**Background**

We supply builders of welding cells with ready-to-mount equipment. They need a six-axis arc welding robot arm that comes on its floor stand with wire feeder, spool holder and air-cooled torch fitted, so that a cell can be welding soon after delivery. Seams lie 600 to 1,000 mm above the floor, often deep inside fixtures. The maker is a machine and fabrication shop.

**Goals**

- 400 arms a year.
- Payload at the tool flange: 3 kg.
- Reach from the vertical axis to the wrist centre: at least 1,200 mm, also with the torch pointing down at any seam height above.
- Axis speeds, from floor to tool: 220, 200, 220, 410, 410 and 610°/s.
- The arm swivels at least ±150°, and the torch turns at least ±180° about its mounting axis.
- Repeatability at the wire tip: ±0.1 mm.
- Welding current 350 A; wire of 1.2 mm at up to 18 m/min.

**Constraints**

- Foot of the stand no larger than 600 mm square; complete mass with a full spool no more than 300 kg.
- No cable or hose may hang loose where the wrist and torch enter a fixture.
- The three main axes must be stopped mechanically if the control fails.
- Two shifts a day, indoors, among spatter, fume and grinding dust.
- The arm must also bolt to customers' own frames, by four M16 bolts on a 260 mm square.
- Tool flange: eight M4 on a 64 mm circle.
- Wire comes on 15 kg S300 spools to EN ISO 544.
- The control cabinet is supplied separately. It has six 200 V servo outputs and 24 V brake outputs.
- The volume doesn't carry hardened dies or injection moulds, and a few fitters assemble by hand.

## Design

**What the arm has to hold**

Link masses are estimates: lower arm 17 kg, elbow 20, forearm 10, wrist 3, feeder 7, payload 3. Both arm links are taken level, with the wrist stretched out.

- Shoulder: 9.81 × (17 × 0.3 + 43 × 0.614 + 11.2 kg m beyond the elbow) ≈ 420 N m.
- Elbow: 9.81 × (20 × 0.1 + 10 × 0.45 + 3 × 0.69 + 3 × 0.89) ≈ 110 N m, without the feeder, which lies behind it. With the forearm tipped down its 200 mm offset counts too, which makes about 120.
- Bend and roll: 9.81 × (3 × 0.25 + 3 × 0.05) ≈ 9 N m.
- Twist, with the load 100 mm off its axis: 2.9 N m.

**Reach and stand height**

The shoulder lies 150 mm ahead of the swivel axis. The lower arm is 614 mm long, and the forearm runs 640 mm forward, 200 mm above the elbow: 150 + 614 + √(640² + 200²) = 1,434 mm. The nozzle ends 487 mm below the wrist centre, and the wire stands out about 15 mm more. For a seam at 1,000 mm the wrist is therefore at 1,502 mm. A 485 mm pedestal puts the shoulder at 935 mm, and the wrist still reaches 150 + √(1,284² − 567²) = 1,302 mm.

**Where motors, wire and cables go**

| Choice | Alternative | Why it loses |
|---|---|---|
| Elbow motor and reducer at the elbow | At the shoulder, with a parallel link | Saves 8.5 kg × 0.614 m × 9.81 = 51 N m on a shoulder drive rated 780, and adds a link and its bearings |
| Torch cable through the forearm | Outside it | ±150° of roll wraps 234 mm of cable round the 155 mm barrel; that slack would hang among the fixtures |
| Twist motor in the fork | In the wrist | Motor and reducer are over 150 mm long; the wrist has 79 mm from bend axis to front face |
| Spool on the turning head | On the elbow | 15.7 kg there adds 95 N m at the shoulder |
| Swivel cables twisted along the axis | Flat coil under the base's deck | The 276 mm room gives about 270° by estimate; we need 300° |

The feeder sits on the elbow, so the torch cable is short.

**Six drives against their loads**

| Axis | Reduction | Motor rpm at full speed / limit | Load, N m | Drive rated / peak, N m |
|---|---|---|---|---|
| Swivel | 32.54 × 70/19 = 120 | 4,400 / 5,000 | inertia only | 280 / 830 |
| Shoulder | 129 | 4,300 / 4,500 | 420 | 780 / 1,960 |
| Elbow | 126 | 4,620 / 5,000 | 120 | 245 / 610 |
| Roll | 50 × 44/28 = 78.6 | 5,370 / 6,000 | 9 | 17 / 50 |
| Bend | 80 | 5,470 / 6,000 | 9 | 17 / 43 |
| Twist | 15 × 64/18 = 53.3 | 5,420 / 6,000 | 2.9 | 9 / 20 |

Bending the wrist also turns the twist train, which adds 68 rpm at most. Stretched out, the arm has an estimated 50 kg m² about the swivel, so 830 N m reaches full speed in about 0.23 s.

The main axes have cycloidal reducers whose own bearings carry the links. Fifteen M8 screws of class 12.9 hold the lower arm on the shoulder's carrier. They are tightened to 22 kN each, which puts 160 MPa on the aluminium under their washers. At a friction of 0.15 they hold 0.15 × 22,000 × (9 × 0.053 + 6 × 0.034) = 2,250 N m, above the 1,960 N m peak. That peak needs 19.2 kN in each, which a torque wrench's scatter can undercut: a closer tightening method, or the dowel's share, must still be worked out.

**A wrist with a hole through it**

The roll axis has a hollow strain-wave unit with its motor beside it. A tube with a 30 mm bore leads the torch cable through, and the cable's 28 mm coupling passes it. The wrist motors' leads lie outside that tube and turn with it.

The bend has a belt and a strain-wave unit in one prong. The twist runs by a belt in the other prong, a mitre pair and a planetary reducer to a gear around the cable. That gear is split, and four springs turn its halves against each other with 2.9 N m, which takes the play out of this last mesh up to the payload's moment.

**170° of twist in three cables**

Power, encoder and welding cables are clamped 570 mm apart, on the head and on a hanger inside the pedestal. 170° / 0.57 m = 298°/m, against a rating of 360. This costs depth: the hanger and its loop stand 442 mm below the mounting face.

**350 A to the tip**

The neck's copper tube, 12 by 7 mm, has 75 mm², so 4.7 A/mm². Its jacket and holder carry no voltage. In the feeder, the drive's roll plate insulates the live parts, and a plastic plate under the drive is a second barrier.

**Stops on the three main axes**

Shoulder and elbow each have 20 mm hardened pins with urethane bushes, 2° past the range. The swivel has one soft steel pin that meets a rib in the base at ±171°. It bends in a crash and is replaced.

**Materials and processes at 400 a year**

| Pieces | Material | Process | What it asks of the shape |
|---|---|---|---|
| Head, arm, elbow, fork, wrist, their cast covers | A356 | Sand cast, mostly cored, milled | About 1.5° draft, 3 mm stock, openings for core prints |
| Base | Cast iron | Sand cast, milled | The same; weight is welcome here |
| Pedestal | S235 | Plasma or laser cut, sawn, welded | Top faced and reamed after welding |
| Brackets, guide, feeder box | S235, DC01 | Cut, bent | Bend reliefs; press nuts in thin sheet |
| Pinions, twist gear and ring | 16MnCr5 | Turned, hobbed, hardened | Ground bores and journals |
| Pulleys | 6061 | Turned, grooves milled | One rim each |
| Elbow cap, wrist nose, torch adapter, spool spindle | 6061 | Turned, drilled | Round outlines |
| Neck holder and terminal | Brass | Turned | Sockets for brazing |
| Trunnion, bevel shaft, tool flange, swivel tube and stop pin | C45 | Turned, some drilled or milled | Shoulders to locate |
| Insulators and cable tubes | Phenolic, acetal | Turned, sawn, laser cut | Simple sections |
| Torch conductor; jacket | Copper; stainless | Bent together | One radius |
| Spool covers | ABS | Vacuum formed | Draft, a simple form tool |
| Cable clamps; cable collars | Stainless; 6061 | Laser cut, then formed; then drilled and tapped | Room for a rubber sleeve or insert |

Motors, reducers, belts, bearings, seals, connectors, wire drive, shock sensor and the torch's wear parts are bought.

**Building and servicing it**

The swivel is built first, with its cables drawn through, and lowered hanger first into the pedestal. Shoulder, lower arm and elbow follow. The wrist is built on the bench and set into the fork; the forearm then slides into the elbow. Feeder, spool and torch come last. Gauge holes or grooves through both links of each axis set its zero.

Three eyes lift the folded arm without pedestal and spool. It must rise 460 mm straight up before it moves aside, and needs a trestle to stand on.

**Check against the brief**

| Target | Verdict |
|---|---|
| 3 kg payload | Met on drive torque; the torch set takes about 2.6 kg of it by estimate |
| Reach 1,200 mm | Met: 1,434, and 1,302 at the highest seam |
| Axis speeds | Met on motor speed; on most axes full speed and rated torque don't come together |
| Swivel ±150°, torch ±180° | Met by the joints: ±170°, ±200°. The gas hose runs outside from the head to the floor and needs slack for the swivel; its length and guide are still to be worked out |
| ±0.1 mm | To be tested; the planetary's play remains, divided by 3.6. At the wire tip, 104 mm off the twist axis, 10 arcminutes of it make 0.085 mm, so the order must set a limit for it |
| 350 A | Conductor sized; heating to be tested |
| 18 m/min | Met by the sum: π × 40 mm × 150 rpm = 18.8, and the wire touches the roll slightly deeper, in its groove, which costs about 2%: 18.5. At 143 rpm, nominally enough, it would be 17.6, a miss; the faster drive has about 5% less pull. To be tested |
| Foot, mass | Met: 500 mm square; 260 kg, partly estimated |
| No loose cable at wrist and torch | Met by layout; the cable's bow between the prongs is to be tested over the full bend |
| Mechanical stops | Provided on swivel and elbow, missed at the shoulder; crash to be tested on all three. The swivel brings ½ × 50 × 3.84² ≈ 370 J to its pin: whether that bends so far that it slips off the rib, and whether the elbow's pin seats dent, must be worked out before release. At full speed the shoulder's pin seats would dent, and may not hold a second time. Buffers with a longer stroke must replace its bushes, worked out to spare the seats; they cost some of the shoulder's range, and whether the 30 mm between head and arm hold them must still be checked |
| Two shifts, dust and spatter | To be tested, above all the torch cable: roll and twist together can turn it 350° over about 0.77 m. That is 455°/m, above even the swivel cables' 360. Each arm therefore goes out with a limit for its control, which keeps the two within 277° together (360 × 0.77), or less if the test shows that the wrist's bend crowds the twist into part of that length, and the cable is bought for 360°/m; at 180° of twist, at most 97° of roll remain |
| 260 mm bolt square | Missed on a plain frame: the bolts fit, but a customer's frame also needs an 80 × 170 mm opening and 450 mm of depth. Without them it can't take the arm: can your customers provide both? |
| Tool flange, S300 spool, cabinet outputs | Met: eight M4 on 64 mm; a 50 mm hub with its drive pin 44.5 mm off centre; six 200 V motors with 24 V brakes |
| 400 a year without hard tooling | Met by the processes above. It means nearly two arms each working day; whether a few fitters manage that isn't shown, and needs assembly times |

Other trade-offs:

- Above 2.9 N m, in one sense, the twist gear's springs give by the tooth play: 0.15 mm at the teeth, 0.49 mm at the wire tip. That would miss ±0.1 mm, so the moment in welding moves must be worked out, and the springs made stronger if it gets there.
- The feeder on its bracket rings at about 22 Hz by estimate.
- The lower arm's stop bush passes that bracket with 1.6 mm to spare. Bending tolerances and the ringing, about 0.5 mm for each g, can use that up: the bracket must be cut back there, unless a tolerance sum clears it.
- The wire conduit's slack loops out behind the arm, where the cell must leave room.

Open points, not yet in the model that follows:

- Shoulder buffers: no release without them.
- Swivel pin and elbow pin seats: no release before their crash sums.
- Feeder bracket: to be cut back at the stop bush, unless a tolerance sum clears it.
- Customers' frames: the answer holds up only arms sold without pedestal.

design.py (build123d, millimetres) builds the pieces and their assembly, and ends with product, the parts list, where each made piece names the folder of its shop programs. Its other words: bodies: what moves as one, the first standing still; joins: how the copies of a body hold; joints: a tree, each at 0 in the pose drawn; holds_by: the pair that keeps a setting, or hand, or load; stops: copies that meet at the end of a range; couples: gears, screws, belts and cables; springs: their two ends; cables: drawn only; order: each copy with the way it comes from, and how far; show: about six seconds of the product at work; stands: false if it is held, hung or bolted down; mounted: what a wall, door or bench holds; yearly: how many are made in a year; spec: the ratings, loads, sizes and flows of such a product; drives: what moves each axis; tools: tool points with their payload. Part 1 of 6:

FILE: design.py
"""Six-axis arc welding robot on its pedestal, with wire feeder, spool and torch."""

import math
from functools import cache
from itertools import accumulate
from typing import NamedTuple

from build123d import *


# ---------------------------------------------------------------- axes and pose

FLOOR_T, COLUMN_H, TOP_T = 20, 447, 18
SHOULDER_X, SHOULDER_Z, ARM_L, ROLL_Z, FOREARM_L = 150, 450, 614, 200, 640
SWIVEL_A, SHOULDER_A, ELBOW_A, BEND_A = 82, -38, -27, 18  # from: arm over the base's pad and upright, forearm level, torch down

SHOULDER_RANGE, ELBOW_RANGE = (-90, 155), (-85, 150)

X, Y, Z = Vector(1, 0, 0), Vector(0, 1, 0), Vector(0, 0, 1)
BASE = Pos(0, 0, FLOOR_T + COLUMN_H + TOP_T)
HEAD = BASE * Rot(0, 0, SWIVEL_A - 90)
ARM = HEAD * Pos(SHOULDER_X, 0, SHOULDER_Z) * Rot(0, SHOULDER_A, 0)
ELBOW = ARM * Pos(0, 0, ARM_L) * Rot(0, -ELBOW_A, 0)
FORK = ELBOW * Pos(FOREARM_L, 0, ROLL_Z)
WRIST = FORK * Rot(0, 90 - BEND_A, 0)

# ---------------------------------------------------------------- shop standards

STOCK, DRAFT = 3, 1.5  # machining stock and draft of the sand castings
SLOPE = math.tan(math.radians(DRAFT))
LEAD_IN = 0.5  # chamfer at the mouth of each seat
PLAY, PRESS = 0.04, 0.02  # come off each pilot and shaft, and off each pressed bearing's seat
POINT = 0.5 / math.tan(math.radians(70))  # height of a drill's point, in diameters
PITCH = {3: 0.5, 4: 0.7, 5: 0.8, 6: 1, 8: 1.25, 10: 1.5, 12: 1.75, 14: 1.5, 16: 2, 20: 1.5, 32: 1.5}
CLEARANCE = {3: 3.4, 4: 4.5, 5: 5.5, 6: 6.6, 8: 9, 10: 11, 16: 18}
COUNTERBORE = {3: 6.5, 4: 8, 5: 10, 6: 12, 8: 15, 10: 20}
CAP_HEAD = {3: (5.5, 2.5), 4: (7, 3), 5: (8.5, 4), 6: (10, 5), 8: (13, 6), 10: (16, 8), 16: (24, 14)}  # ISO 4762: head, key
PRESS_NUT_HOLE, PRESS_NUT_SHANK, PRESS_NUT_H = 5.4, 1.4, 2  # M4 self-clinching nuts, for sheet too thin to tap
CORD, GROOVE_W, GROOVE_DEPTH = 2, 2.8, 1.5  # O-rings, squeezed by a quarter
TUBE_RING, MOTOR_RING, HUB_RING, PORT_RING = 70, 52, 44, 8  # bores of the O-rings that seal on a face
CENTRE = [(0, 0)]


# ---------------------------------------------------------------- places and patterns

def on(point, axis, across=None):
    """The place at a point whose z runs along the axis."""
    return Plane(point, x_dir=across or (Y if abs(axis.X) > 0.9 else X), z_dir=axis).location


def up(z):
    return Pos(0, 0, z)


def down(z):
    """The place at height z that looks the other way."""
    return Pos(0, 0, z) * Rot(180, 0, 0)


def polar(r, angle):
    return r * math.cos(math.radians(angle)), r * math.sin(math.radians(angle))


def ring(circle, count, start=0.0):
    return [polar(circle / 2, start + 360 * k / count) for k in range(count)]


def grid(w, h, x=0, y=0):
    return [(x + i * w / 2, y + j * h / 2) for i, j in ((-1, -1), (1, -1), (1, 1), (-1, 1))]


def span(x0, x1, y0, y1):
    return [(x0, y0), (x1, y0), (x1, y1), (x0, y1)]


def flipped(spots):
    """The same spots, seen from the other side."""
    return [(x, -y) for x, y in spots]


def point(place, x=0, y=0, z=0):
    return [round(v, 4) for v in (place * Pos(x, y, z)).position]


def way(place, x=0, y=0, z=1):
    return [round(v, 7) for v in ((place * Pos(x, y, z)).position - place.position).normalized()]


def inset(outline, by):
    """An anticlockwise outline, moved inward."""
    moved = []
    for a, b, c in zip(outline[-1:] + outline[:-1], outline, outline[1:] + outline[:1]):
        u, v = (Vector(b) - Vector(a)).normalized(), (Vector(c) - Vector(b)).normalized()
        step = Z.cross(u + v) * (by / (1 + u.dot(v)))
        moved.append((b[0] + step.X, b[1] + step.Y))
    return moved


# ---------------------------------------------------------------- machined features

def spun(contour):
    """The solid that a contour of (diameter, z) sweeps about z."""
    return Solid.revolve(Face(Wire.make_polygon([(d / 2, 0, z) for d, z in contour])), 360, Axis.Z)


class Drilled(NamedTuple):
    """Holes that go down from a face; thread is the tapped length."""
    face: Location
    spots: list
    d: float
    depth: float
    thread: float = 0
    reamed: bool = False

    @property
    def drill(self):
        return round(self.d - PITCH[self.d] + 0.01, 1) if self.thread else self.d

    def tool(self):
        mouth = [(self.d, 0), (self.d, -self.thread), (self.drill, -self.thread)] if self.thread else [(self.d, 0)]
        return spun([(0, 0), *mouth, (self.drill, -self.depth), (0, -self.depth - POINT * self.drill)])


class Seat(NamedTuple):
    """Round recesses whose floor is the face; cored is the hole that is there before. A fit is H7, with a lead-in."""
    face: Location
    spots: list
    d: float
    height: float
    cored: float = 0
    fit: bool = False

    def tool(self):
        mouth = [(self.d, self.height - LEAD_IN), (self.d + 2 * LEAD_IN, self.height)] if self.fit else [(self.d, self.height)]
        return spun([(0, 0), (self.d, 0), *mouth, (0, self.height)])


class Facing(NamedTuple):
    """Flats of w by h, milled down to the face; with a corner radius they lie between walls."""
    face: Location
    spots: list
    w: float
    h: float
    height: float = STOCK + 1
    corner: float = 0

    def tool(self):
        flat = Face.make_rect(self.w, self.h)
        return Solid.extrude(flat.fillet_2d(self.corner, flat.vertices()) if self.corner else flat, Z * self.height)


def tapped(face, spots, d, length):
    return Drilled(face, spots, d, length + 2 * PITCH[d], length)


def reamed(face, spots, d, depth):
    return Drilled(face, spots, d, depth, reamed=True)


def keyway_top(shaft, key):
    """From the axis to the roof of a DIN 6885 keyway."""
    return shaft / 2 + {2: 1, 3: 1.4, 5: 2.3, 6: 2.8}[key]


def key_top(shaft, key):
    return keyway_top(shaft, key) - 0.2


class Screws(NamedTuple):
    """ISO 4762 screws on a body: their heads bear on the face, and the thread begins grip below it."""
    body: str
    face: Location
    spots: list
    d: int
    length: float
    grip: float

    def places(self):
        return [self.face * Pos(*spot) for spot in self.spots]

    def holes(self, piece):
        return Drilled(piece.inverse() * self.face, self.spots, CLEARANCE[self.d], self.grip + 0.5)

    def holes_from_behind(self, piece):
        return Drilled(piece.inverse() * self.face * down(-self.grip), flipped(self.spots), CLEARANCE[self.d], self.grip + STOCK + 0.5)

    def nuts(self):
        return [place * down(-self.grip) for place in self.places()]

    def sinks(self, piece, height, d=0, washer=0):
        return Seat(piece.inverse() * self.face * up(-washer), self.spots, d or COUNTERBORE[self.d], height)

    def threads(self, piece, through=0):
        length = max(self.length - self.grip, through) + 2 * PITCH[self.d]
        return tapped(piece.inverse() * self.face * up(-self.grip), self.spots, self.d, length + 0.2 * bool(through))


def machine(*features):
    """Cuts features from the part that is being built."""
    if features:
        add([feature.tool().moved(feature.face * Pos(*spot)) for feature in features for spot in feature.spots], mode=Mode.SUBTRACT)


# ---------------------------------------------------------------- turned pieces and teeth

def steps(start, *lands):
    """A stepped line from z = start: each land is (diameter, the z at which it ends)."""
    starts = [start, *(z for _, z in lands)]
    return [p for (d, z1), z0 in zip(lands, starts) for p in ((d, z0), (d, z1))]


class Turned(NamedTuple):
    """Outside and bore as (diameter, z) with z rising; square outer corners are chamfered by edge."""
    outside: list
    bore: list = []
    edge: float = 0.3

    def contour(self):
        bore = self.bore or [(0, self.outside[0][1]), (0, self.outside[-1][1])]
        corners, line = [Vector(d / 2, z) for d, z in self.outside + bore[::-1]], []
        for a, b, c in zip(corners[-1:] + corners[:-1], corners, corners[1:] + corners[:1]):
            u, v = (b - a).normalized(), (c - b).normalized()
            square = self.edge and b.X > 0 and u.cross(v).Z > 0.99 and min((b - a).length, (c - b).length) > 2 * self.edge
            line += [b - u * self.edge, b + v * self.edge] if square else [b]
        return [(round(2 * p.X, 3), round(p.Y, 3)) for p in line]


def turn(profile, mode=Mode.ADD):
    """Revolves a turned profile in the part that is being built."""
    with BuildSketch(Plane.XZ) as section:
        Polygon(*[(d / 2, z) for d, z in profile.contour()], align=None)
    revolve(section.sketch, Axis.Z, mode=mode)


def round_piece(profile, *features):
    """A revolved piece with its holes."""
    with BuildPart() as piece:
        turn(profile)
        machine(*features)
    return piece.part


class Gear(NamedTuple):
    """Involute spur teeth of 20 degrees from z0 to z1, the first on +x."""
    module: float
    teeth: int
    z0: float
    z1: float
    backlash: float = 0.05

    @property
    def tip(self):
        return self.module * (self.teeth + 2)


def cut_teeth(gear):
    pitch = gear.module * gear.teeth / 2
    base, root, rim = pitch * math.cos(math.radians(20)), pitch - 1.25 * gear.module, pitch + 1.2 * gear.module

    def unwound(r):
        angle = math.acos(min(base / r, 1))
        return math.tan(angle) - angle

    def flank(r):
        return polar(r, math.degrees((math.pi * gear.module / 2 + gear.backlash) / (2 * pitch) + unwound(r) - unwound(pitch)))

    foot = max(base, root)
    side = [flank(foot + (rim - foot) * k / 4) for k in range(5)]
    with BuildSketch(Plane.XY.offset(gear.z0)) as gap:
        with BuildLine():
            for points in ([flank(root), *side], flipped([flank(root), *side])):
                Spline(*points[1:])
                if foot > root:
                    Line(*points[:2])
            for end in (flank(root), side[-1]):
                Line(end, *flipped([end]))
        make_face()
    extrude([gap.face().moved(up(gear.z0) * Rot(0, 0, 360 * (k + 0.5) / gear.teeth)) for k in range(gear.teeth)], gear.z1 - gear.z0, dir=Z, mode=Mode.SUBTRACT)


# ---------------------------------------------------------------- cast forms

def block(x0, x1, y0, y1, z0, z1):
    return Solid.make_box(x1 - x0, y1 - y0, z1 - z0, Plane((x0, y0, z0)))


def rod(place, d, z0, z1):
    return Solid.make_cylinder(d / 2, z1 - z0).moved(place * up(z0))


def boss(place, d, height, draft=2.0, edge=0):
    """A drafted boss whose top, d across, is at the place; edge rounds the top."""
    cone = Solid.make_cone(d / 2 + height * math.tan(math.radians(draft)), d / 2, height)
    return (cone.fillet(edge, cone.edges().sort_by(Axis.Z)[-1:]) if edge else cone).moved(place * up(-height))


def cornered(outline, radius, plane):
    wire = Wire.make_polygon(outline)
    return plane * (wire.fillet_2d(radius, wire.vertices()) if radius else wire)


def wedge(outline, levels, radius, parting=0, plane=Plane.XZ, slope=SLOPE):
    """A prism with round corners through levels along the plane's normal (-y unless given), drafted away from the parting."""
    lean = [slope * abs(level - parting) for level in levels]
    return Solid.make_loft([cornered(inset(outline, by), radius - by, plane.offset(level)) for level, by in zip(levels, lean)], ruled=True)


def pad(place, w, h, height):
    """A drafted oblong boss whose top is at the place."""
    return wedge(grid(w, h), (-height, 0), 0.4 * min(w, h), -height, Plane(place))


def flowing(sections, ruled=False):
    """A loft through closed curves, each (y, points in x and z)."""
    first = sections[0][1]
    run = [0, *accumulate(math.dist(a, b) ** 0.8 for a, b in zip(first, first[1:] + first[:1]))]
    return Solid.make_loft([Wire([Edge.make_spline([Vector(x, y, z) for x, z in points], periodic=True, parameters=run)]) for y, points in sections], ruled)


def rounding(waist, y0, face, y1, start=0):
    """Sections that roll over from the waist at y0 to the face at y1."""
    turns = [math.radians(start + (78 - start) * k / 5) for k in range(6)]
    sections = []
    for t in turns:
        rise = (math.sin(t) - math.sin(turns[0])) / (math.sin(turns[-1]) - math.sin(turns[0]))
        lean = (math.cos(turns[0]) - math.cos(t)) / (math.cos(turns[0]) - math.cos(turns[-1]))
        sections.append((y0 + (y1 - y0) * rise, [(a + (c - a) * lean, b + (d - b) * lean) for (a, b), (c, d) in zip(waist, face)]))
    return sections


def dome(rim, y0, y1, edge):
    """A drafted dome on its rim at y0."""
    return flowing(rounding(rim, y0, inset(rim, edge), y1, start=8))


def pillow(waist, y, near_face, near_y, far_face, far_y):
    """A body that is widest at y and rolls over to a face on each side."""
    return flowing(rounding(waist, y, far_face, far_y)[:0:-1] + rounding(waist, y, near_face, near_y))


def tub(rows, wall=0, fullness=2.3):
    """A loft up z through rows (z, x0, x1, y0, y1) of full ovals that are longest at y = 0."""
    wires = []
    for z, x0, x1, y0, y1 in rows:
        spots = []
        for c, s in ring(2, 24, 180):
            r = (abs(c) ** fullness + abs(s) ** fullness) ** (-1 / fullness)
            spots.append(Vector((x0 + x1) / 2 + ((x1 - x0) / 2 - wall) * r * c, ((y1 if s > 0 else -y0) - wall) * r * s, z))
        wires.append(Wire([Edge.make_spline(spots, periodic=True, parameters=list(range(25)))]))
    return Solid.make_loft(wires)


class Casting(NamedTuple):
    """The outer form with its stock, the sand core, and the core's prints."""
    skin: Part
    core: Part = None
    prints: list = []


def machined(casting, features):
    with BuildPart() as piece:
        add(casting.skin)
        if casting.core:
            add(casting.core, mode=Mode.SUBTRACT)
        machine(*features.values())
    return piece.part


# ---------------------------------------------------------------- sheet metal

def plate(plane, outline, t, radius=0, corners=None):
    """A flat leg, t thick above the plane; the corners listed (or all) are rounded."""
    with BuildSketch(plane) as leg:
        Polygon(*outline, align=None)
        if radius:
            chosen = [outline[k] for k in corners or range(len(outline))]
            fillet([v for v in leg.vertices() if any(math.dist((v.X, v.Y), c) < 0.01 for c in chosen)], radius)
    extrude(leg.sketch, t, dir=plane.z_dir)


def bend(plane, a, b, t, r, angle=90):
    """Bends the sheet up (down, if negative) along its edge from a to b, which has the metal on its right. Gives the next leg's plane: x along the edge from a, y onward."""
    start, end = plane.from_local_coords(a), plane.from_local_coords(b)
    edge = Plane(start, x_dir=end - start, z_dir=plane.z_dir).location
    height = t + r if angle > 0 else -r
    section = Face(Wire.make_polygon([start, end, end + plane.z_dir * t, start + plane.z_dir * t]))
    revolve(section, Axis(start + plane.z_dir * height, (end - start) * angle), abs(angle))
    return Plane(edge * up(height) * Rot(angle, 0, 0) * up(-height))


# ---------------------------------------------------------------- sizes: motors

PILOT_H, COLLAR_H, SMALL_KEY = 2.5, 5, 3  # a motor's pilot, its shaft's shoulder, and the keys of the wrist's shafts


class Motor(NamedTuple):
    """A servo motor with its flange at z = 0, its shaft toward +z and its sockets toward +x. Stator, brake and encoder end so far behind the flange."""
    side: float
    flange: float
    stator: float
    brake: float
    encoder: float
    encoder_d: float
    pilot: float
    circle: float
    screw: int
    shaft: float
    shaft_l: float
    key: float
    socket: float
    collar: float = COLLAR_H
    tapped_flange: bool = False
    tapped_shaft: bool = True

    @property
    def power_plug(self):
        return self.side / 2 + self.socket, 0, -(self.stator + self.brake) / 2

    @property
    def signal_plug(self):
        return self.encoder_d / 2 + self.socket, 0, -(self.brake + self.encoder) / 2


LARGE = Motor(130, 12, 115, 160, 192, 84, 110, 145, 8, 22, 40, 6, 22)  # shoulder
MEDIUM = Motor(100, 10, 85, 120, 150, 70, 95, 115, 6, 14, 30, 5, 10)  # swivel and elbow
FLAT = Motor(80, 8, 52, 76, 96, 50, 70, 90, 5, 14, 18, 5, 5, tapped_shaft=False)  # roll
SMALL = Motor(40, 5, 64, 98, 118, 38, 30, 46, 3, 8, 23, SMALL_KEY, 2, collar=10.5, tapped_flange=True, tapped_shaft=False)  # bend and twist


# ---------------------------------------------------------------- sizes: cable clips

class Clip(NamedTuple):
    """A rubber-lined loop clip with its screw at the origin; the bundle runs along y, reach from the screw."""
    d: float
    wall: float
    width: float
    reach: float
    screw: int

    @property
    def centre(self):
        return -self.reach, 0, self.d / 2 + self.wall


HARNESS_D, CLIP_TAB_T = 30, 2
HARNESS_CLIP, BUNDLE_CLIP = Clip(HARNESS_D, 3, 15, 27, 6), Clip(28, 3, 15, 29, 6)

# ---------------------------------------------------------------- sizes: pedestal

FLOOR_W, TOP_W, COLUMN_W, COLUMN_WALL, COLUMN_R = 500, 384, 250, 8, 12
RIB_T, RIB_REACH, RIB_SLANT = 8, 222, 85
ANCHORS = grid(440, 430)
SPARE_ANCHORS = grid(444, 220) + grid(220, 444)
SPARE_HOLES = grid(296, 350) + grid(340, 274)
ANCHOR_HOLE, SPARE_ANCHOR_HOLE, SPARE_HOLE, VENT_HOLE = 18, 22, 12, 8.5
TOP_STOCK, TOP_ISLAND, VENTS = 2, 160, grid(120, 120)  # the top is faced after welding, but for an island under the hollow base with the column's vents
LOOP_OPENING, LOOP_OPENING_R = span(-40, 40, -55, 115), 15  # lets the swivel's cables and their hanger down into the column
BASE_DOWELS, BASE_DOWEL_D, BASE_DOWEL_L = [(-145, -60), (145, 60)], 10, 24

# ---------------------------------------------------------------- sizes: base and swivel

BASE_W, BASE_T, BOLT_SQUARE, BOLT_SEAT_Z, BOLT_WASHER_T = 314, 24, 260, 22, 3
DRUM_D, DRUM_H, DRUM_WALL = 303, 177, 7
DECK_Z0, DECK_Z1, CARRIER_Z = 60, 73, 72
BOX_W, BOX_H, BOX_Y, BOX_WALL, PLATE_T = 212, 146, 235, 11, 4  # the connector box behind the drum
STOP_R, STOP_A, STOP_RIB_W, STOP_RIB_Z = 129, 225, 21, 135  # the swivel's stop pin under the head, and the rib in the drum
STOP_RIB_A = STOP_A + 90  # opposite the pin when the swivel is at 0
DRAIN_HOLES, TOOLING_HOLES, SMALL_HOLE = ring(220, 6), grid(192, 290)[:2] + grid(290, 192), 6
GREASE_DRAIN_AT = polar(45, 100)  # under the swivel's reducer; a hose leads from there to the connector plate
GREASE_DRAIN = Pos(*GREASE_DRAIN_AT) * down(DECK_Z0 - 3)
HEAD_BOSS_Z, HEAD_FLOOR_Z, MOTOR_SEAT_Z = 142, 190, 192
SWIVEL_PILOT, SWIVEL_HUB, SWIVEL_TUBE_D = 190, 150, 50
CENTRE_GEAR, SWIVEL_TEETH = Gear(2, 70, 156, 170, 0.1), Gear(2, 19, 20, 36, 0.1)
CENTRE_BEARING, CENTRE_BEARING_Z, GEAR_ROOM_Z = (60, 78, 10), CENTRE_GEAR.z1 + 0.5, CENTRE_GEAR.z1 + 2  # carries the centre gear's upper end
CENTRE_BEARING_TOP = CENTRE_BEARING_Z + CENTRE_BEARING[2]
SWIVEL_MOTOR_A = 106
SWIVEL_MOTOR_AT = polar(CENTRE_GEAR.module * (CENTRE_GEAR.teeth + SWIVEL_TEETH.teeth) / 2, SWIVEL_MOTOR_A)
SWIVEL_MOTOR = HEAD * on((*SWIVEL_MOTOR_AT, MOTOR_SEAT_Z), -Z)
SWIVEL_ROTOR = HEAD * on((*SWIVEL_MOTOR_AT, MOTOR_SEAT_Z), -Z, Vector(polar(1, SWIVEL_MOTOR_A)))
PINION_SEAT, PINION_WASHER_T = MEDIUM.shaft_l + 0.5, 2
SWIVEL_PINION = Turned(steps(COLLAR_H, (28, SWIVEL_TEETH.z0), (SWIVEL_TEETH.tip, SWIVEL_TEETH.z1)), steps(COLLAR_H, (MEDIUM.shaft, PINION_SEAT), (22, SWIVEL_TEETH.z1)))
SWIVEL_TUBE = Turned(steps(CARRIER_Z - 3, (74 - PLAY, CARRIER_Z - GROOVE_DEPTH), (TUBE_RING - CORD, CARRIER_Z), (SWIVEL_TUBE_D, 195)), steps(CARRIER_Z - 3, (44, 195)), 0.8)
PANEL = BASE * on((0, BOX_Y, BOX_H / 2), Y, -X)  # the connector plate's inner face; its y is up
CONNECTORS, WELD_SOCKET_AT, BOARD_AT, BATTERY_AT, GREASE_OUTLET_AT = [(44, -34), (44, 34)], (-36, -36), (-38, 28), (-83, 8), (-72, -46)
CONNECTOR_WINDOW, CONNECTOR_HOLES, CONNECTOR_FLANGE_T = (60, 35), (83, 32), 4  # cut-out and M4 holes of a size 10B bulkhead housing
WELD_SOCKET_D, SOCKET_COLLAR_D, SOCKET_KEY, SOCKET_RING_T = 20, 28, (4, 16.5), 4  # a 35-50 panel socket: stem, insulating collar, its key's width and reach
EARTH_SEAT, EARTH_LUG_T, EARTH_WASHER_T, EARTH_BARREL = on((-68, 154, 84), Y), 1, 1.6, (9.5, 0)  # on the back wall inside the connector box
BOARD_W, BOARD_H, BOARD_T, BOARD_HOLES, STANDOFF_H, STANDOFF_D = 64, 44, 1.6, (56, 36), 10, 6
BOARD = PANEL * Pos(*BOARD_AT) * down(-STANDOFF_H)

# ---------------------------------------------------------------- sizes: turning head and shoulder

BOWL = [(175, -198, 165, -158, 158), (205, -211, 174, -162, 162), (235, -221, 182, -164, 164), (265, -227, 189, -160, 164),
        (295, -230, 195, -141, 164), (325, -230, 199, -106, 162), (355, -230, 200, -58, 156)]
BOWL_ROOM = [(HEAD_FLOOR_Z, -205, 170, -160, 160), (220, -216, 178, -163, 163), (250, -224, 185, -162, 164), (280, -229, 192, -149, 164),
             (310, -230, 196, -118, 163), (340, -230, 198, -74, 160)]
BOWL_WALL, BOWL_Z0, BOWL_Z1 = 8, 179, 351
BOWL_MOUTH = [(-270, 266), (-58, 266), (0, 298), (54, 346), (54, 420), (-270, 420)]
DISC_R, DISC_Y0, DISC_Y1 = 98, -50, 30
DISC = [(120, 300), (170, 300), (200, 335), (224, 378), *[(SHOULDER_X + x, SHOULDER_Z + z) for x, z in (polar(DISC_R, a) for a in range(-20, 191, 30))], (58, 385), (62, 340), (80, 308)]
DISC_LUG = span(76, 126, 500, 565)
HARNESS_WINDOW = [(20, 222), (128, 236), (128, 286), (20, 272)]
EYES = [(-44, -130, 290), (66, 125, 346)]  # for two legs of the sling that lifts the folded arm without its pedestal
HARNESS_CLIP_SEAT = Pos(-31, -55, 208) * Rot(0, 0, 50)
FEED_THROUGH = on((-127, -152, 221), -Y)
GAS_PORTS = [on((-86, -164, 243), -Y), on((-86, -164, 220), -Y), on((48, 164, 212), Y)]  # two spare ports, and the shielding gas's inlet
UNION_STUB, UNION_NIPPLE, HOSE_NUT = 28, 7, (21, 37)  # a bulkhead union's thread, the hose's nipple behind it, and its nut's ends, below the outer face
STAY = on((4, -170, 243), -Y) * Rot(0, 0, 14)
STAY_BOSSES, STAY_T, STAY_CLAMP_AT = [(0, 30), (0, 14)], 4, (0, -20)
SPOOL_Y, SPOOL_BOSSES = 172, grid(50, 32, -115, 222)
HEAD_BLOCK = on((-150, 20, MOTOR_SEAT_Z + 12), Z)
LID_Z, LID_T, LID_X, LID_CLAMP_AT = 264, 2, -80, (-140, -22)
LID = [(LID_X, -157), (LID_X, 162), (-168, 135), (-226, 62), (-226, -62), (-166, -133)]
LID_SCREWS = [(-89, -144), (-158, -117), (-204, -29), (-196, 82), (-145, 129), (-89, 149)]
LID_CLAMP = HEAD * Pos(*LID_CLAMP_AT) * down(LID_Z)
SHOULDER_AXIS = on((SHOULDER_X, 0, SHOULDER_Z), -Y)  # z runs toward the lower arm
SHOULDER_CASE, SHOULDER_CARRIER = HEAD * SHOULDER_AXIS, ARM * on((0, 0, 0), -Y)
SHOULDER_PILOT, SHOULDER_HUB, SHOULDER_FLOOR, SHOULDER_FACE, SHOULDER_SEAT = 160, 126, 26, 112, -5
SHOULDER_MOTOR = SHOULDER_CASE * up(SHOULDER_SEAT) * Rot(0, 0, 180)

# ---------------------------------------------------------------- sizes: the swivel's cables

# They twist along the axis between two slit collars, one on the head's floor and one on a hanger low in the column.
# Each collar squeezes a rubber insert on them; with the swivel at 0 the two line up, and the cables lie straight
POWER_CABLE_D, SIGNAL_CABLE_D, WELD_CABLE_D = 13, 10, 16
TWIST_L, HEAD_COLLAR_Z = 570, 198  # the free length between the collars, and its upper end
CABLE_COLLAR_D, CABLE_COLLAR_BORE, CABLE_COLLAR_T, INSERT_D = 48, 38, 12, 38.5
TAIL_W, TAIL_Y, TAIL_PITCH = 16, 55, 18  # two screws hold each collar by its tail
PINCH_W, PINCH_Y, PINCH_END, PINCH_SLIT = 22, -30, -38, 3
HANGER_W, HANGER_T, HANGER_R, HANGER_SHELF, HANGER_FOOT = 36, 6, 8, 24, 82
HANGER_X, HANGER_Z, HANGER_TOP = -BUNDLE_CLIP.centre[2], HEAD_COLLAR_Z - TWIST_L, 45
HANGER_SEAT, HANGER_SPOTS = Pos(-92, TAIL_Y) * down(HANGER_TOP), [(-11, 0), (11, 0)]  # a pad under the deck, lower than the carrier's screw heads
LOOP_W, BUNDLE_CLIP_SEAT = 92, on((HANGER_X, 59, -45), X, -Y)  # the leg down from the connectors lies still, and a clip keeps it off the opening's edge
HEAD_COLLAR, HANGER_COLLAR = up(HEAD_COLLAR_Z) * Rot(0, 0, 90), up(HANGER_Z - CABLE_COLLAR_T)
HEAD_COLLAR_PAD, CABLE_COLLAR_SPOTS = HEAD_COLLAR * Pos(0, TAIL_Y), [(0, TAIL_Y + side * TAIL_PITCH / 2) for side in (-1, 1)]
PINCH = on((-PINCH_W / 2, PINCH_Y, CABLE_COLLAR_T / 2), -X)
IN_INSERT = {POWER_CABLE_D: (-9, -4), SIGNAL_CABLE_D: (-1, 11), WELD_CABLE_D: (8, -4)}
IN_CLIP = {POWER_CABLE_D: (-8, 0.5), SIGNAL_CABLE_D: (-2, -9.3), WELD_CABLE_D: (6.5, 0.5)}

# ---------------------------------------------------------------- sizes: lower arm

ARM_Y0, ARM_WAIST_Y, ARM_Y1, ARM_WALL = -80, -104, -150, 7
ARM_OUTLINE = [(-112, 250), (-111, 167), (-106, 99), (-96, 32), (-83, -31), (-52, -71), (0, -88), (44, -76), (76, -44), (88, 0), (77, 48), (49, 94), (19, 134),
               (-1, 177), (-11, 225), (-13, 275), (-12, 335), (-9, 396), (0, 452), (20, 522), (40, 575), (50, 614), (36, 650), (0, 665), (-40, 650), (-66, 605),
               (-88, 549), (-102, 486), (-109, 418), (-112, 340)]
ARM_ROLL_OFF = {614: 16, 650: 34, 665: 38, 605: 10}  # the outer face stops so far short of the upper hub's points
SCOOPS = [[(-57, 478), (-20, 486), (0, 525), (0, 562), (-25, 578), (-54, 570), (-72, 535), (-78, 498)],
          [(-66, 78), (-36, 86), (-6, 94), (14, 108), (4, 134), (-22, 146), (-55, 136), (-82, 120), (-86, 94)]]
SCOOP_DEPTH = 11
ARM_ROOM = [(-104, 250), (-103, 170), (-96, 112), (-60, 96), (-10, 102), (8, 122), (-9, 175), (-19, 225), (-21, 275), (-20, 335), (-17, 396), (-8, 452), (9, 515),
            (0, 556), (-48, 572), (-76, 546), (-94, 486), (-101, 418), (-104, 340)]
CORE_HOLES, CORE_HOLE_D = [(-56, 170), (-62, 310), (-60, 380), (-46, 490)], 40  # on the inner face
FIXTURE_HOLES = [(-56, 166), (-62, 310), (-64, 392)]  # under the cable guide
ARM_LUG = [(-126, 318), (-126, 286), (-112, 236), (-100, 236), (-100, 318)]
GUIDE = on((-62, ARM_Y1, 290), -Y) * Rot(0, 0, 3)
GUIDE_L, GUIDE_W, GUIDE_H, GUIDE_T, GUIDE_TABS, GUIDE_PAD = 296, 50, 34, 2, [(38, 64), (38, -62)], (18, 36)
CLAMP_T, CLAMP_W, CLAMP_HOLES = 1, 10, [(-16, 0), (16, 0)]
CLAMP_SLEEVE_D, CLAMP_SLEEVE_L, CLAMP_R = 20, 26, 9.5  # each clamp squeezes a rubber sleeve by 1 mm on the cable; the sleeve stands out past its edges
CLAMP_STATIONS = (-139, 0, 139)
GUIDE_BUSH_D, GUIDE_BUSH_L, GUIDE_BUSH_OUT = 33, 40, 4  # rubber bushes on the harness, squeezed between the guide's ends and the arm
HUB_WASHER_T, HUB_COUNTERBORE, HUB_DOWEL_D, HUB_DOWEL_L = 1.6, 17, 8, 20
SHOULDER_DOWEL, ELBOW_DOWEL = [polar(50, 28)], [polar(34, 270)]
HUB_PORTS = [on((0, ARM_Y1 + 3, z), -Y) for z in (0, ARM_L)]  # the old grease leaves here, on the far side of each reducer from its inlet

# ---------------------------------------------------------------- sizes: elbow and roll

NECK = [(150, 200), (95, 170), (68, 119), (35, 95), (-5, 87), (-45, 77), (-77, 45), (-89, 0), (-78, -39), (-49, -70), (0, -85), (54, -67), (100, -23),
        (143, 20), (185, 62), (224, 103), (236, 140), (212, 185)]
NECK_ROOM = [(150, 185), (100, 160), (74, 113), (52, 92), (52, 66), (74, 36), (86, 2), (104, -6), (138, 26), (178, 67), (196, 104), (182, 160)]
NECK_HALF, NECK_WALL = 44, 7
BARREL_D, BARREL_X0, BARREL_X1, BULKHEAD_X0, BULKHEAD_X1 = 155, 70, 248, 210, 220
REAR_PAD_X, TOP_PAD_Z = -96, 99
ELBOW_AXIS, ROLL_AXIS = on((0, 0, 0), -Y), on((0, 0, ROLL_Z), X)
ELBOW_CASE, ELBOW_CARRIER, ROLL = ELBOW * ELBOW_AXIS, ARM * on((0, 0, ARM_L), -Y), ELBOW * ROLL_AXIS
ELBOW_PILOT, ELBOW_HUB, ELBOW_FLOOR, ELBOW_RIM, ELBOW_FACE, ELBOW_SEAT = 113, 84, 14, 46, 85, -13
ELBOW_MOTOR = ELBOW_CASE * up(ELBOW_SEAT)
HATCH = [(150, 271), (110, 269), (84, 248), (78, 200), (77, 152), (87, 114), (116, 101), (160, 104), (204, 114), (223, 148), (225, 200), (217, 247), (190, 268)]
HATCH_Y, HATCH_TOP_Y, COVER_WALL = -80, -134, 4
HATCH_SCREWS = [inset(HATCH, 6)[k] for k in (2, 6, 8, 12)] + [(217, 224), (219, 176)]
HATCH_LUG, ZERO_LUG_W, ZERO_LUG_Z = span(182, 202, 250, 282), 28, (-BARREL_D / 2 - 5, -BARREL_D / 2 + 5)  # a lug on the barrel; two under the roll's joint line up at its zero
SPOUT_A, SPOUT_TILT, SPOUT_THREAD, SPOUT_DEPTH = 55, 38, 32, 50  # the mouth leans outward, so that the harness passes outside the lower arm at every angle
SPOUT_LINE = on((74, -120, 106), Vector(-math.cos(math.radians(SPOUT_A)), 0, -math.sin(math.radians(SPOUT_A))), Y)
SPOUT = SPOUT_LINE * Rot(0, -SPOUT_TILT, 0)
SPOUT_BORE, GLAND_STUB, SPOUT_LINER_L = SPOUT_THREAD - PITCH[SPOUT_THREAD], 10, 22
NECK_GROMMET = on((122, NECK_HALF, 52), Y)
ELBOW_EYE, ELBOW_EYE_A = on((36, NECK_HALF - 2, 74), Y), -75  # for the sling's third leg: with shoulder and elbow at -60, the arm hangs upright between the three
ELBOW_CAP = Turned([(108, 40), (130, 43), (147, 53), (152, 63), (152, BARREL_X0)], [(60, 40), (60, 45), (100, 45), (122, 58), (122, BARREL_X0)], 1)
CAP_FACE, CAP_PLUG_AT, CAP_GAS_AT = down(ELBOW_CAP.outside[0][1]), (-22, 36), (-39, -16)
ROLL_PILOT, ROLL_HUB, ROLL_FACE, PASSAGE, WAVE_D = 112, 70, 250, 42, 56
ROLL_TUBE_X0 = 188
ROLL_WASHER_T, ROLL_DOWEL, ROLL_DOWEL_D, ROLL_DOWEL_L = 2, [(0, 49)], 5, 10  # under the roll reducer's screws, and between them
ROLL_TUBE = Turned(steps(ROLL_TUBE_X0, (46 - PLAY, ROLL_FACE + 3), (54, ROLL_FACE + 5)), steps(ROLL_TUBE_X0, (PASSAGE, ROLL_FACE + 5)), 0.5)
ROLL_CENTRES, ROLL_MOTOR_X, SHELF_Y, BRACKET_T = 84, 189, -36, 3
ROLL_MOTOR_A, BRACKET_FEET, BRACKET_SLIDE = 191, (16, 48), 8  # the motor lies 11 degrees low, so sliding its bracket down the shelf tensions the belt
ROLL_MOTOR_Y, ROLL_MOTOR_Z = polar(ROLL_CENTRES, ROLL_MOTOR_A)
ROLL_MOTOR = ELBOW * on((ROLL_MOTOR_X, ROLL_MOTOR_Y, ROLL_Z + ROLL_MOTOR_Z), X, -Z)

# The harness ends in plugs, at a block on two lugs in the hatch; the wrist's leads leave its back by a clamping gland
ELBOW_BLOCK, BLOCK_LUGS, BLOCK_FLANGE_T, PLUG_W = on((132, HATCH_Y, 237), -Y), [(-16, 14), (12, 14)], 3, 14
HARNESS_PLUGS, BLOCK_SOCKETS, BLOCK_GLAND = [(0, 0, 11), (0, 0, 26)], [(-17, 0, -16), (-8.5, 0, -16), (-25.5, 0, -16)], (4, 0, -24)

# The torch cable has a closed, insulating way of its own from the cap to the fork, which its coupling passes. The tube turns with the forearm and runs in the funnel,
# so the wrist's leads, tied on it, lie still in the roll tube; two loose turns of their sleeved bundle in the barrel take up the roll
TORCH_TUBE_D, TORCH_TUBE_BORE, TORCH_TUBE_X0, TORCH_TUBE_X1, TUBE_BUSH_D = 33, 30, 88, 312, 48
LEAD_D, LEAD_TIES, TIE_W, COIL_R, COIL_PITCH = 4, (262, 182), 3.6, 33, 11
WRIST_LEADS = [polar((TORCH_TUBE_D + PASSAGE) / 4, 109.5 - 13 * k) for k in range(4)]
TORCH_TUBE = Turned(steps(TORCH_TUBE_X0 + 1, (TORCH_TUBE_D, TORCH_TUBE_X1)), steps(TORCH_TUBE_X0 + 1, (TORCH_TUBE_BORE, TORCH_TUBE_X1)), 0)
CABLE_FUNNEL = Turned([*steps(40, (60.1, 45), (66, 50)), (42, 80), (42, 100)],
                      [(56, 40), *steps(TORCH_TUBE_X0 - 4, (TORCH_TUBE_BORE, TORCH_TUBE_X0), (TORCH_TUBE_D + 0.8, 96)), (TORCH_TUBE_D + 5, 100)], LEAD_IN)
TUBE_BUSH = Turned(steps(TORCH_TUBE_X1 - 16, (39, TORCH_TUBE_X1 - 8), (TUBE_BUSH_D + 0.1, TORCH_TUBE_X1 + 4)),
                   steps(TORCH_TUBE_X1 - 16, (TORCH_TUBE_D - 0.1, TORCH_TUBE_X1), (TORCH_TUBE_BORE, TORCH_TUBE_X1 + 4)), 0.6)

# ---------------------------------------------------------------- sizes: hard stops

# Shoulder and elbow: a pin in the lower arm meets one in the next link just past each end of the range; each wears a urethane bush.
# Swivel: a long soft steel pin meets the drum's rib with a urethane bush at its tip; in a crash at speed it bends over its free length, and is replaced
PAD_D, PAD_H, STOP_PIN_D, STOP_PIN_L, STOP_PIN_DEPTH, OVERTRAVEL = 30, 28, 20, 70, 42, 2
STOP_BOSS_D, PAD_BORE = 35, STOP_PIN_D - 0.5
SHOULDER_PIN, ELBOW_PIN = (111, 114), (83, -104)  # radius and angle about the axis


def pads(pin, limits):
    r, angle = pin
    beyond = OVERTRAVEL + 2 * math.degrees(math.asin(PAD_D / (2 * r)))
    return [polar(r, angle - limits[0] + beyond), polar(r, angle - limits[1] - beyond)]


SHOULDER_PADS, ELBOW_PADS = pads(SHOULDER_PIN, SHOULDER_RANGE), pads(ELBOW_PIN, ELBOW_RANGE)
ARM_INNER_FACE = on((0, ARM_Y0 - 1, 0), Y)
STOP_PINS = flipped([(x, z + hub) for (x, z), hub in ((polar(*SHOULDER_PIN), 0), (polar(*ELBOW_PIN), ARM_L))])
SWIVEL_STOP = Pos(*polar(STOP_R, STOP_A)) * down(BOWL_Z0 + 2)
SWIVEL_PIN_DEPTH, SWIVEL_PIN_FREE, SWIVEL_PIN_TIP, SWIVEL_BOSS_D, BUFFER_D, BUFFER_H = 50, 45, 14, 42, 22, 24
SWIVEL_STOP_PIN = Turned(steps(-SWIVEL_PIN_DEPTH, (STOP_PIN_D, SWIVEL_PIN_FREE), (SWIVEL_PIN_TIP, SWIVEL_PIN_FREE + BUFFER_H + 1)), edge=LEAD_IN)


def stop_holes(face, spots, depth=STOP_PIN_DEPTH):
    return Seat(face * up(-depth), spots, STOP_PIN_D - 2 * PRESS, depth, fit=True)


# ---------------------------------------------------------------- sizes: mastering

# A gauge pin passes through both links of an axis at swivel -90, elbow 90 and the others' 0; at the roll it lies in a groove across both
GAUGE_D, WRIST_GAUGE_D = 8, 4
SWIVEL_GAUGE_R, SHOULDER_GAUGE, ELBOW_GAUGE, ROLL_GAUGE, WRIST_GAUGE_R = 136, (-60, 86), (-80, 44), polar(BARREL_D / 2, -55), 47

# ---------------------------------------------------------------- sizes: belts, HTD 5M, 9 wide

BELT_PITCH, BELT_W, BELT_BACK, PITCH_LINE = 5, 9, 1.7, 0.57
PULLEY_W, RIM_T, GROOVE_D, TOOTH_DEPTH = 13, 2, 3.2, 2.2


class Pulley(NamedTuple):
    """A toothed pulley with one rim, at z = 0; the two of a belt face each other. A key drives it, and a set screw bears on the key."""
    teeth: int
    bore: float
    key: int
    screw_l: float

    @property
    def tip(self):
        return round(self.teeth * BELT_PITCH / math.pi - 2 * PITCH_LINE, 2)

    @property
    def blank(self):
        return Turned(steps(0, (self.bore + 2.4, 0.5), (round(self.tip + 5), RIM_T), (self.tip, PULLEY_W)), steps(0, (self.bore, PULLEY_W)))

    @property
    def screw_hole(self):
        return tapped(on((self.tip / 2, 0, PULLEY_W / 2 + 1), X), CENTRE, 3, (self.tip - self.bore) / 2 + 1.5)

    @property
    def screw(self):
        return on((key_top(self.bore, self.key) + self.screw_l, 0, PULLEY_W / 2 + 1), X)


ROLL_PULLEY, ROLL_MOTOR_PULLEY, WRIST_PULLEY = Pulley(44, WAVE_D, SMALL_KEY, 3), Pulley(28, FLAT.shaft, FLAT.key, 8), Pulley(20, SMALL.shaft, SMALL_KEY, 8)
ROLL_BELT_X, WRIST_BELT_Y = ROLL_MOTOR_X + FLAT.collar - 0.5, 77
PULLEY_SPAN = PULLEY_W + 0.5  # from one rim's back to the other's

# ---------------------------------------------------------------- sizes: fork

PRONG = [(-385, 30), (-383, -10), (-358, -26), (-326, -17), (-292, 4), (-258, 6), (-210, -5), (-162, -19), (-100, -38), (-42, -55), (2, -58), (40, -39), (55, 0),
         (42, 37), (8, 56), (-45, 64), (-108, 74), (-180, 87), (-250, 98), (-310, 99), (-354, 93), (-378, 73)]
PRONG_SCREWS = [(-232, 89), (-130, 71), (-33, 56), (-55, -45), (-161, -13), (-263, 13), (-350, -19), (-378, 30)]
FAR_PRONG = [*PRONG[:4], (-292, 8), (-258, 13), (-210, 6), (-162, -5), (-100, -22), (-40, -40), (2, -45), (35, -31), (49, 0), *PRONG[13:]]
FAR_PRONG_SCREWS = [*PRONG_SCREWS[:3], (-60, -28), (-140, -5), (-280, 17), *PRONG_SCREWS[6:]]
PRONGS = {-1: (PRONG, PRONG_SCREWS), 1: (FAR_PRONG, FAR_PRONG_SCREWS)}
GAP_Y, PRONG_FLOOR_Y, PRONG_SEAT_Y, PRONG_Y, PRONG_COVER_Y = 60, 66, 67, 76, 96
FORK_X0 = ROLL_FACE - FOREARM_L
FORK_CHIN = [(-384, -66), (-368, -66), (-339, -41), (-296, -13), (-296, 20), (-384, 20)]
FORK_GAP = [(-302, -100), (100, -100), (100, 130), (-158, 130), (-158, 62), (-194, 26), (-302, 26)]  # the bevel gives the torch cable room to bow
PRONG_LUG = span(-181, -163, -22, -8)
MOTOR_ROOM = [(-366, 32), (-198, 32), (-166, 64), (-166, 77), (-257, 92), (-312, 92), (-366, 80)]
WRIST_MOTOR_Z, BEND_CENTRES, TWIST_CENTRES = 57, 270, 325  # belts of 640 and 750
BEND_MOTOR_X, TWIST_MOTOR_X = (-math.sqrt(c ** 2 - WRIST_MOTOR_Z ** 2) for c in (BEND_CENTRES, TWIST_CENTRES))
BEND_SEAT, TWIST_SEAT = on((BEND_MOTOR_X, -PRONG_SEAT_Y, WRIST_MOTOR_Z), -Y), on((TWIST_MOTOR_X, PRONG_SEAT_Y, WRIST_MOTOR_Z), Y, -X)
BEND_MOTOR, TWIST_MOTOR = FORK * BEND_SEAT, FORK * TWIST_SEAT
MOTOR_PLATE, MOTOR_PLATE_SLOTS, MOTOR_WINDOW = (82, 44), [(-32, 0), (32, 0)], (50, 48)
PLUG_WINDOW, PLUG_WINDOWS = (46, 38), [on((-338, -PRONG_SEAT_Y, 55), -Y), on((-232, PRONG_SEAT_Y, 55), Y)]  # opposite each motor, for fingers at its sockets
NEAR, FAR = on((0, 0, 0), -Y), on((0, 0, 0), Y)  # the bend axis, toward each prong
BEND_PILOT, BEND_HUB, TRUNNION_BEARING, TRUNNION_BEARING_Y = 62, 50, (45, 58, 7), 61.5

# ---------------------------------------------------------------- sizes: wrist

WRIST_HALF, WRIST_D, WRIST_FACE, EAR_Y, GEAR_CASE_Y = 58, 114, 79, -46, 23
EAR = [(-34, -20), (-12, -35), (WRIST_FACE + STOCK, -42), (WRIST_FACE + STOCK, 42), (-12, 35), (-34, 20)]
TORCH_AXIS = on((0, 0, 0), X)
TORCH = WRIST * TORCH_AXIS  # z runs from the bend axis to the nozzle
# The twist gear is split: four springs turn its ring against it with 2.9 N m, so both flanks bear on the pinion whatever the teeth's run-out
RING_TEETH, TWIST_TEETH, PINION_TEETH, GEAR_CIRCLE = Gear(1, 64, 65, 69.5, 0.1), Gear(1, 64, 69.5, 74, 0.1), Gear(1, 18, 63.5, 73.5), 51.5
RING_TURN = math.degrees((TWIST_TEETH.backlash + PINION_TEETH.backlash) / (TWIST_TEETH.module * TWIST_TEETH.teeth / 2))
SPRING_WIRE, SPRING_D, SPRING_COILS, SPRING_FREE, SPRING_L, SPRING_ANGLES = 0.7, 4, 6, 12.5, 10, range(0, 360, 90)  # 28 N each

POCKET_W, POCKET_DEPTH, POCKET_SPARE, SETTING_HOLE = 6, 2.1, 1, [polar(GEAR_CIRCLE / 2, 135)]  # a 3 mm pin holds the teeth in line until they are in mesh
RING_CLIP, RING_CLIP_GROOVE = (41, 46, 1), (RING_TEETH.z0 - 1.1, RING_TEETH.z0)
LAY_Y = TWIST_TEETH.module * (TWIST_TEETH.teeth + PINION_TEETH.teeth) / 2
LAY = TORCH * Pos(LAY_Y, 0)  # the shaft beside the twist axis
PINION = LAY * Rot(0, 0, (180 - RING_TURN * TWIST_TEETH.teeth / 2) / PINION_TEETH.teeth)
PLANETARY_D, PLANETARY_Z0, PLANETARY_Z1, SHAFT_D, PINION_KEY = 28, 21, 55, 8, 2
PLANETARY_DIMPLES, CONE_SCREW_D, CONE_SCREW_L, CONE_H = [on((0, -PLANETARY_D / 2, z), -Y) for z in (25, 51)], 5, 16, 2  # two cone-point screws hold it in a closed bore
PINION_END_Z, END_WASHER_T = 69.5, 1  # a screw in the planetary's shaft draws the pinion to the shaft's collar
NOSE_PILOT, NOSE_CIRCLE, NOSE_PIN_A = 88, 99, 157.5  # the nose holds the whole twist bearing; a pilot centres it and a pin clocks it
NOSE_PIN = [polar(NOSE_CIRCLE / 2, NOSE_PIN_A)]
MITRE_TEETH, MITRE_BACK, MITRE_SCREW_Z = 20, 20, 16  # module 1
TWIST_BEARING, SHAFT_BEARING, PINION_BEARING = (60, 76, 8), (8, 16, 5), (15, PLANETARY_D, 7)
WRIST_BORE, LINER_BORE, LINER_D, LINER_COLLAR, LINER_Z0, LINER_COLLAR_Z, LINER_Z1 = 38, 34, 44, 48, 36, 54, 83  # the liner keeps the torch cable off the twist gear
LINER_BELL_R, LINER_BELL_Z = 60, 56  # its mouth bends the cable no tighter than three diameters
BORE_SEAL, BORE_SEAL_Z = (42, 50, 4), 58  # closes the gear room toward the cable's passage
WRIST_PORTS = [FAR * Pos(68, -20, WRIST_HALF), NEAR * Pos(68, 0, WRIST_HALF)]  # grease goes in at the pinion and out opposite
NIP = 0.2  # nose and flange stand off so far, so that their screws clamp the bearing's rings; liquid gasket closes the nose's gap
TRUNNION_PILOT, FLANGE_FACE, FLANGE_SPIGOT, FLANGE_CIRCLE = 28, 97, 71, 64
TRUNNION = Turned(steps(WRIST_HALF - 2.5, (TRUNNION_PILOT - PLAY, WRIST_HALF), (TRUNNION_BEARING[0] + PRESS / 2, TRUNNION_BEARING_Y + TRUNNION_BEARING[2]), (49, 70), (24, WRIST_BELT_Y)),
                  steps(WRIST_HALF - 2.5, (19, LAY_Y + MITRE_BACK), (SHAFT_BEARING[1] - PRESS / 2, 66), (14, 72), (SHAFT_BEARING[1] - PRESS / 2, WRIST_BELT_Y)))
BEVEL_SHAFT = Turned(steps(LAY_Y + 9, (SHAFT_D - 0.01, 66), (10, 72), (SHAFT_D - 0.01, WRIST_BELT_Y + PULLEY_W)))  # its collar lies between the bearings
KEY_L, KEY_SEATS = 8, [on((key_top(SHAFT_D, SMALL_KEY) - SMALL_KEY, 0, y), X) for y in (LAY_Y + 15, WRIST_BELT_Y + 7)]
PINION_Z0, PINION_HUB = PINION_TEETH.z0 - PINION_BEARING[2] - 0.5, PINION_BEARING[0] + PRESS / 2
TWIST_PINION = Turned(steps(PINION_Z0, (PINION_HUB, PINION_TEETH.z0), (PINION_TEETH.tip, PINION_TEETH.z1)), steps(PINION_Z0, (SHAFT_D, PINION_END_Z), (10.6, PINION_TEETH.z1)))
TWIST_GEAR = Turned(steps(BORE_SEAL_Z + 0.2, (BORE_SEAL[0], TWIST_TEETH.z0), (TWIST_TEETH.tip, TWIST_TEETH.z1), (TWIST_BEARING[0], 80 - NIP)), steps(BORE_SEAL_Z + 0.2, (WRIST_BORE, 80 - NIP)))
GEAR_RING = Turned(steps(RING_TEETH.z0, (RING_TEETH.tip, RING_TEETH.z1)), steps(RING_TEETH.z0, (BORE_SEAL[0] + PLAY / 2, RING_TEETH.z1)))
WRIST_NOSE = Turned([*steps(TWIST_TEETH.z1 + NIP, (NOSE_PILOT - PLAY / 2, WRIST_FACE + NIP), (WRIST_D, 86)), (108, 89)],
                    steps(TWIST_TEETH.z1 + NIP, (TWIST_BEARING[1], 82), (72, 83.5), (85, 89)), LEAD_IN)
TOOL_FLANGE = Turned(steps(80, (TWIST_BEARING[0] - PLAY, 82), (65, 82.5), (70, 90), (102, 94), (FLANGE_SPIGOT - 2 * PLAY, FLANGE_FACE)), steps(80, (PASSAGE, FLANGE_FACE)))
FLANGE_PIN, GEAR_PINS, GEAR_PIN_Z = [polar(FLANGE_CIRCLE / 2, 22.5)], ring(GEAR_CIRCLE, 2, 45), 75  # one clocks the tool, two the flange on its gear
WRIST_LINER = Turned(steps(LINER_Z0, (LINER_D - 0.1, LINER_COLLAR_Z), (LINER_COLLAR - 0.3, BORE_SEAL_Z - 0.2), (WRIST_BORE - 0.8, LINER_Z1)), steps(LINER_Z0, (LINER_BORE, LINER_Z1)), LEAD_IN)


# ---------------------------------------------------------------- sizes: torch

class Layer(NamedTuple):
    """One of the neck's tubes, from start on the torch's axis to end on the nozzle's."""
    d: float
    bore: float
    start: float
    end: float


SENSOR_Z0, SENSOR_Z1, HOLDER_Z0, HOLDER_Z1 = 107, 168, 208, 274
NECK_SOCKET, NECK_LEAD, NECK_R, NECK_A, NECK_TAIL = 60, 20, 120, 31, 45
TERMINAL_Z0, TERMINAL_THREAD, TERMINAL_PITCH = 153, 16, 1.5
TORCH_CABLE_D, COUPLING_D, COUPLING_Z0, COUPLING_Z1 = 24, 28, 130, 166  # the cable's nut bottoms on the terminal, brass on brass, is pinched fast and wears a sleeve
# The terminal's flats lie in an insulating seat and a nut draws it tight there, so the cable's push, side load and torsion pass the neck by
TERMINAL_D, TERMINAL_FLATS, TERMINAL_KEY_Z, SEAT_Z0, SEAT_FLANGE_Z, TERMINAL_NUT_H = 21.5, 17, 185.5, 175, 182, 8
CONDUCTOR = Layer(12, 7, 187, 12)  # 75 mm2 of copper for 350 A
JACKET = Layer(18, 15, HOLDER_Z1 - NECK_SOCKET, -4)  # jacket and holder carry no voltage
INSULATION = Layer(JACKET.bore, CONDUCTOR.d, 198, 0)
HOLDER_PILOT, HOLDER_PILOT_Z, INSULATOR_BORE, INSULATOR_STEP_Z, SENSOR_SOCKET = 22, 202, 43, 192, on((-31, 0, 157), X)
TORCH_ADAPTER = Turned(steps(94.5, (106, SENSOR_Z0), (50 - PLAY, SENSOR_Z0 + 2)), steps(94.5, (FLANGE_SPIGOT, FLANGE_FACE), (PASSAGE, SENSOR_Z0 + 2)), LEAD_IN)
TORCH_INSULATOR = Turned([*steps(SENSOR_Z1 - 2, (50 - PLAY, SENSOR_Z1), (95, 178)), (91, 183), (64, 191), (60, 204), (52, HOLDER_Z0)],
                         steps(SENSOR_Z1 - 2, (INSULATOR_BORE, INSULATOR_STEP_Z), (HOLDER_PILOT, HOLDER_Z0)), LEAD_IN)
NECK_HOLDER = Turned([*steps(HOLDER_PILOT_Z, (HOLDER_PILOT - PLAY, HOLDER_Z0), (44, 220)), (31, HOLDER_Z1)], steps(HOLDER_PILOT_Z, (INSULATION.d + 0.5, JACKET.start), (JACKET.d + 0.1, HOLDER_Z1)), LEAD_IN)
NECK_TERMINAL = Turned(steps(TERMINAL_Z0, (TERMINAL_THREAD, TERMINAL_KEY_Z), (TERMINAL_D, INSULATION.start)),
                       steps(TERMINAL_Z0, (CONDUCTOR.bore, CONDUCTOR.start), (CONDUCTOR.d + 0.1, INSULATION.start)))
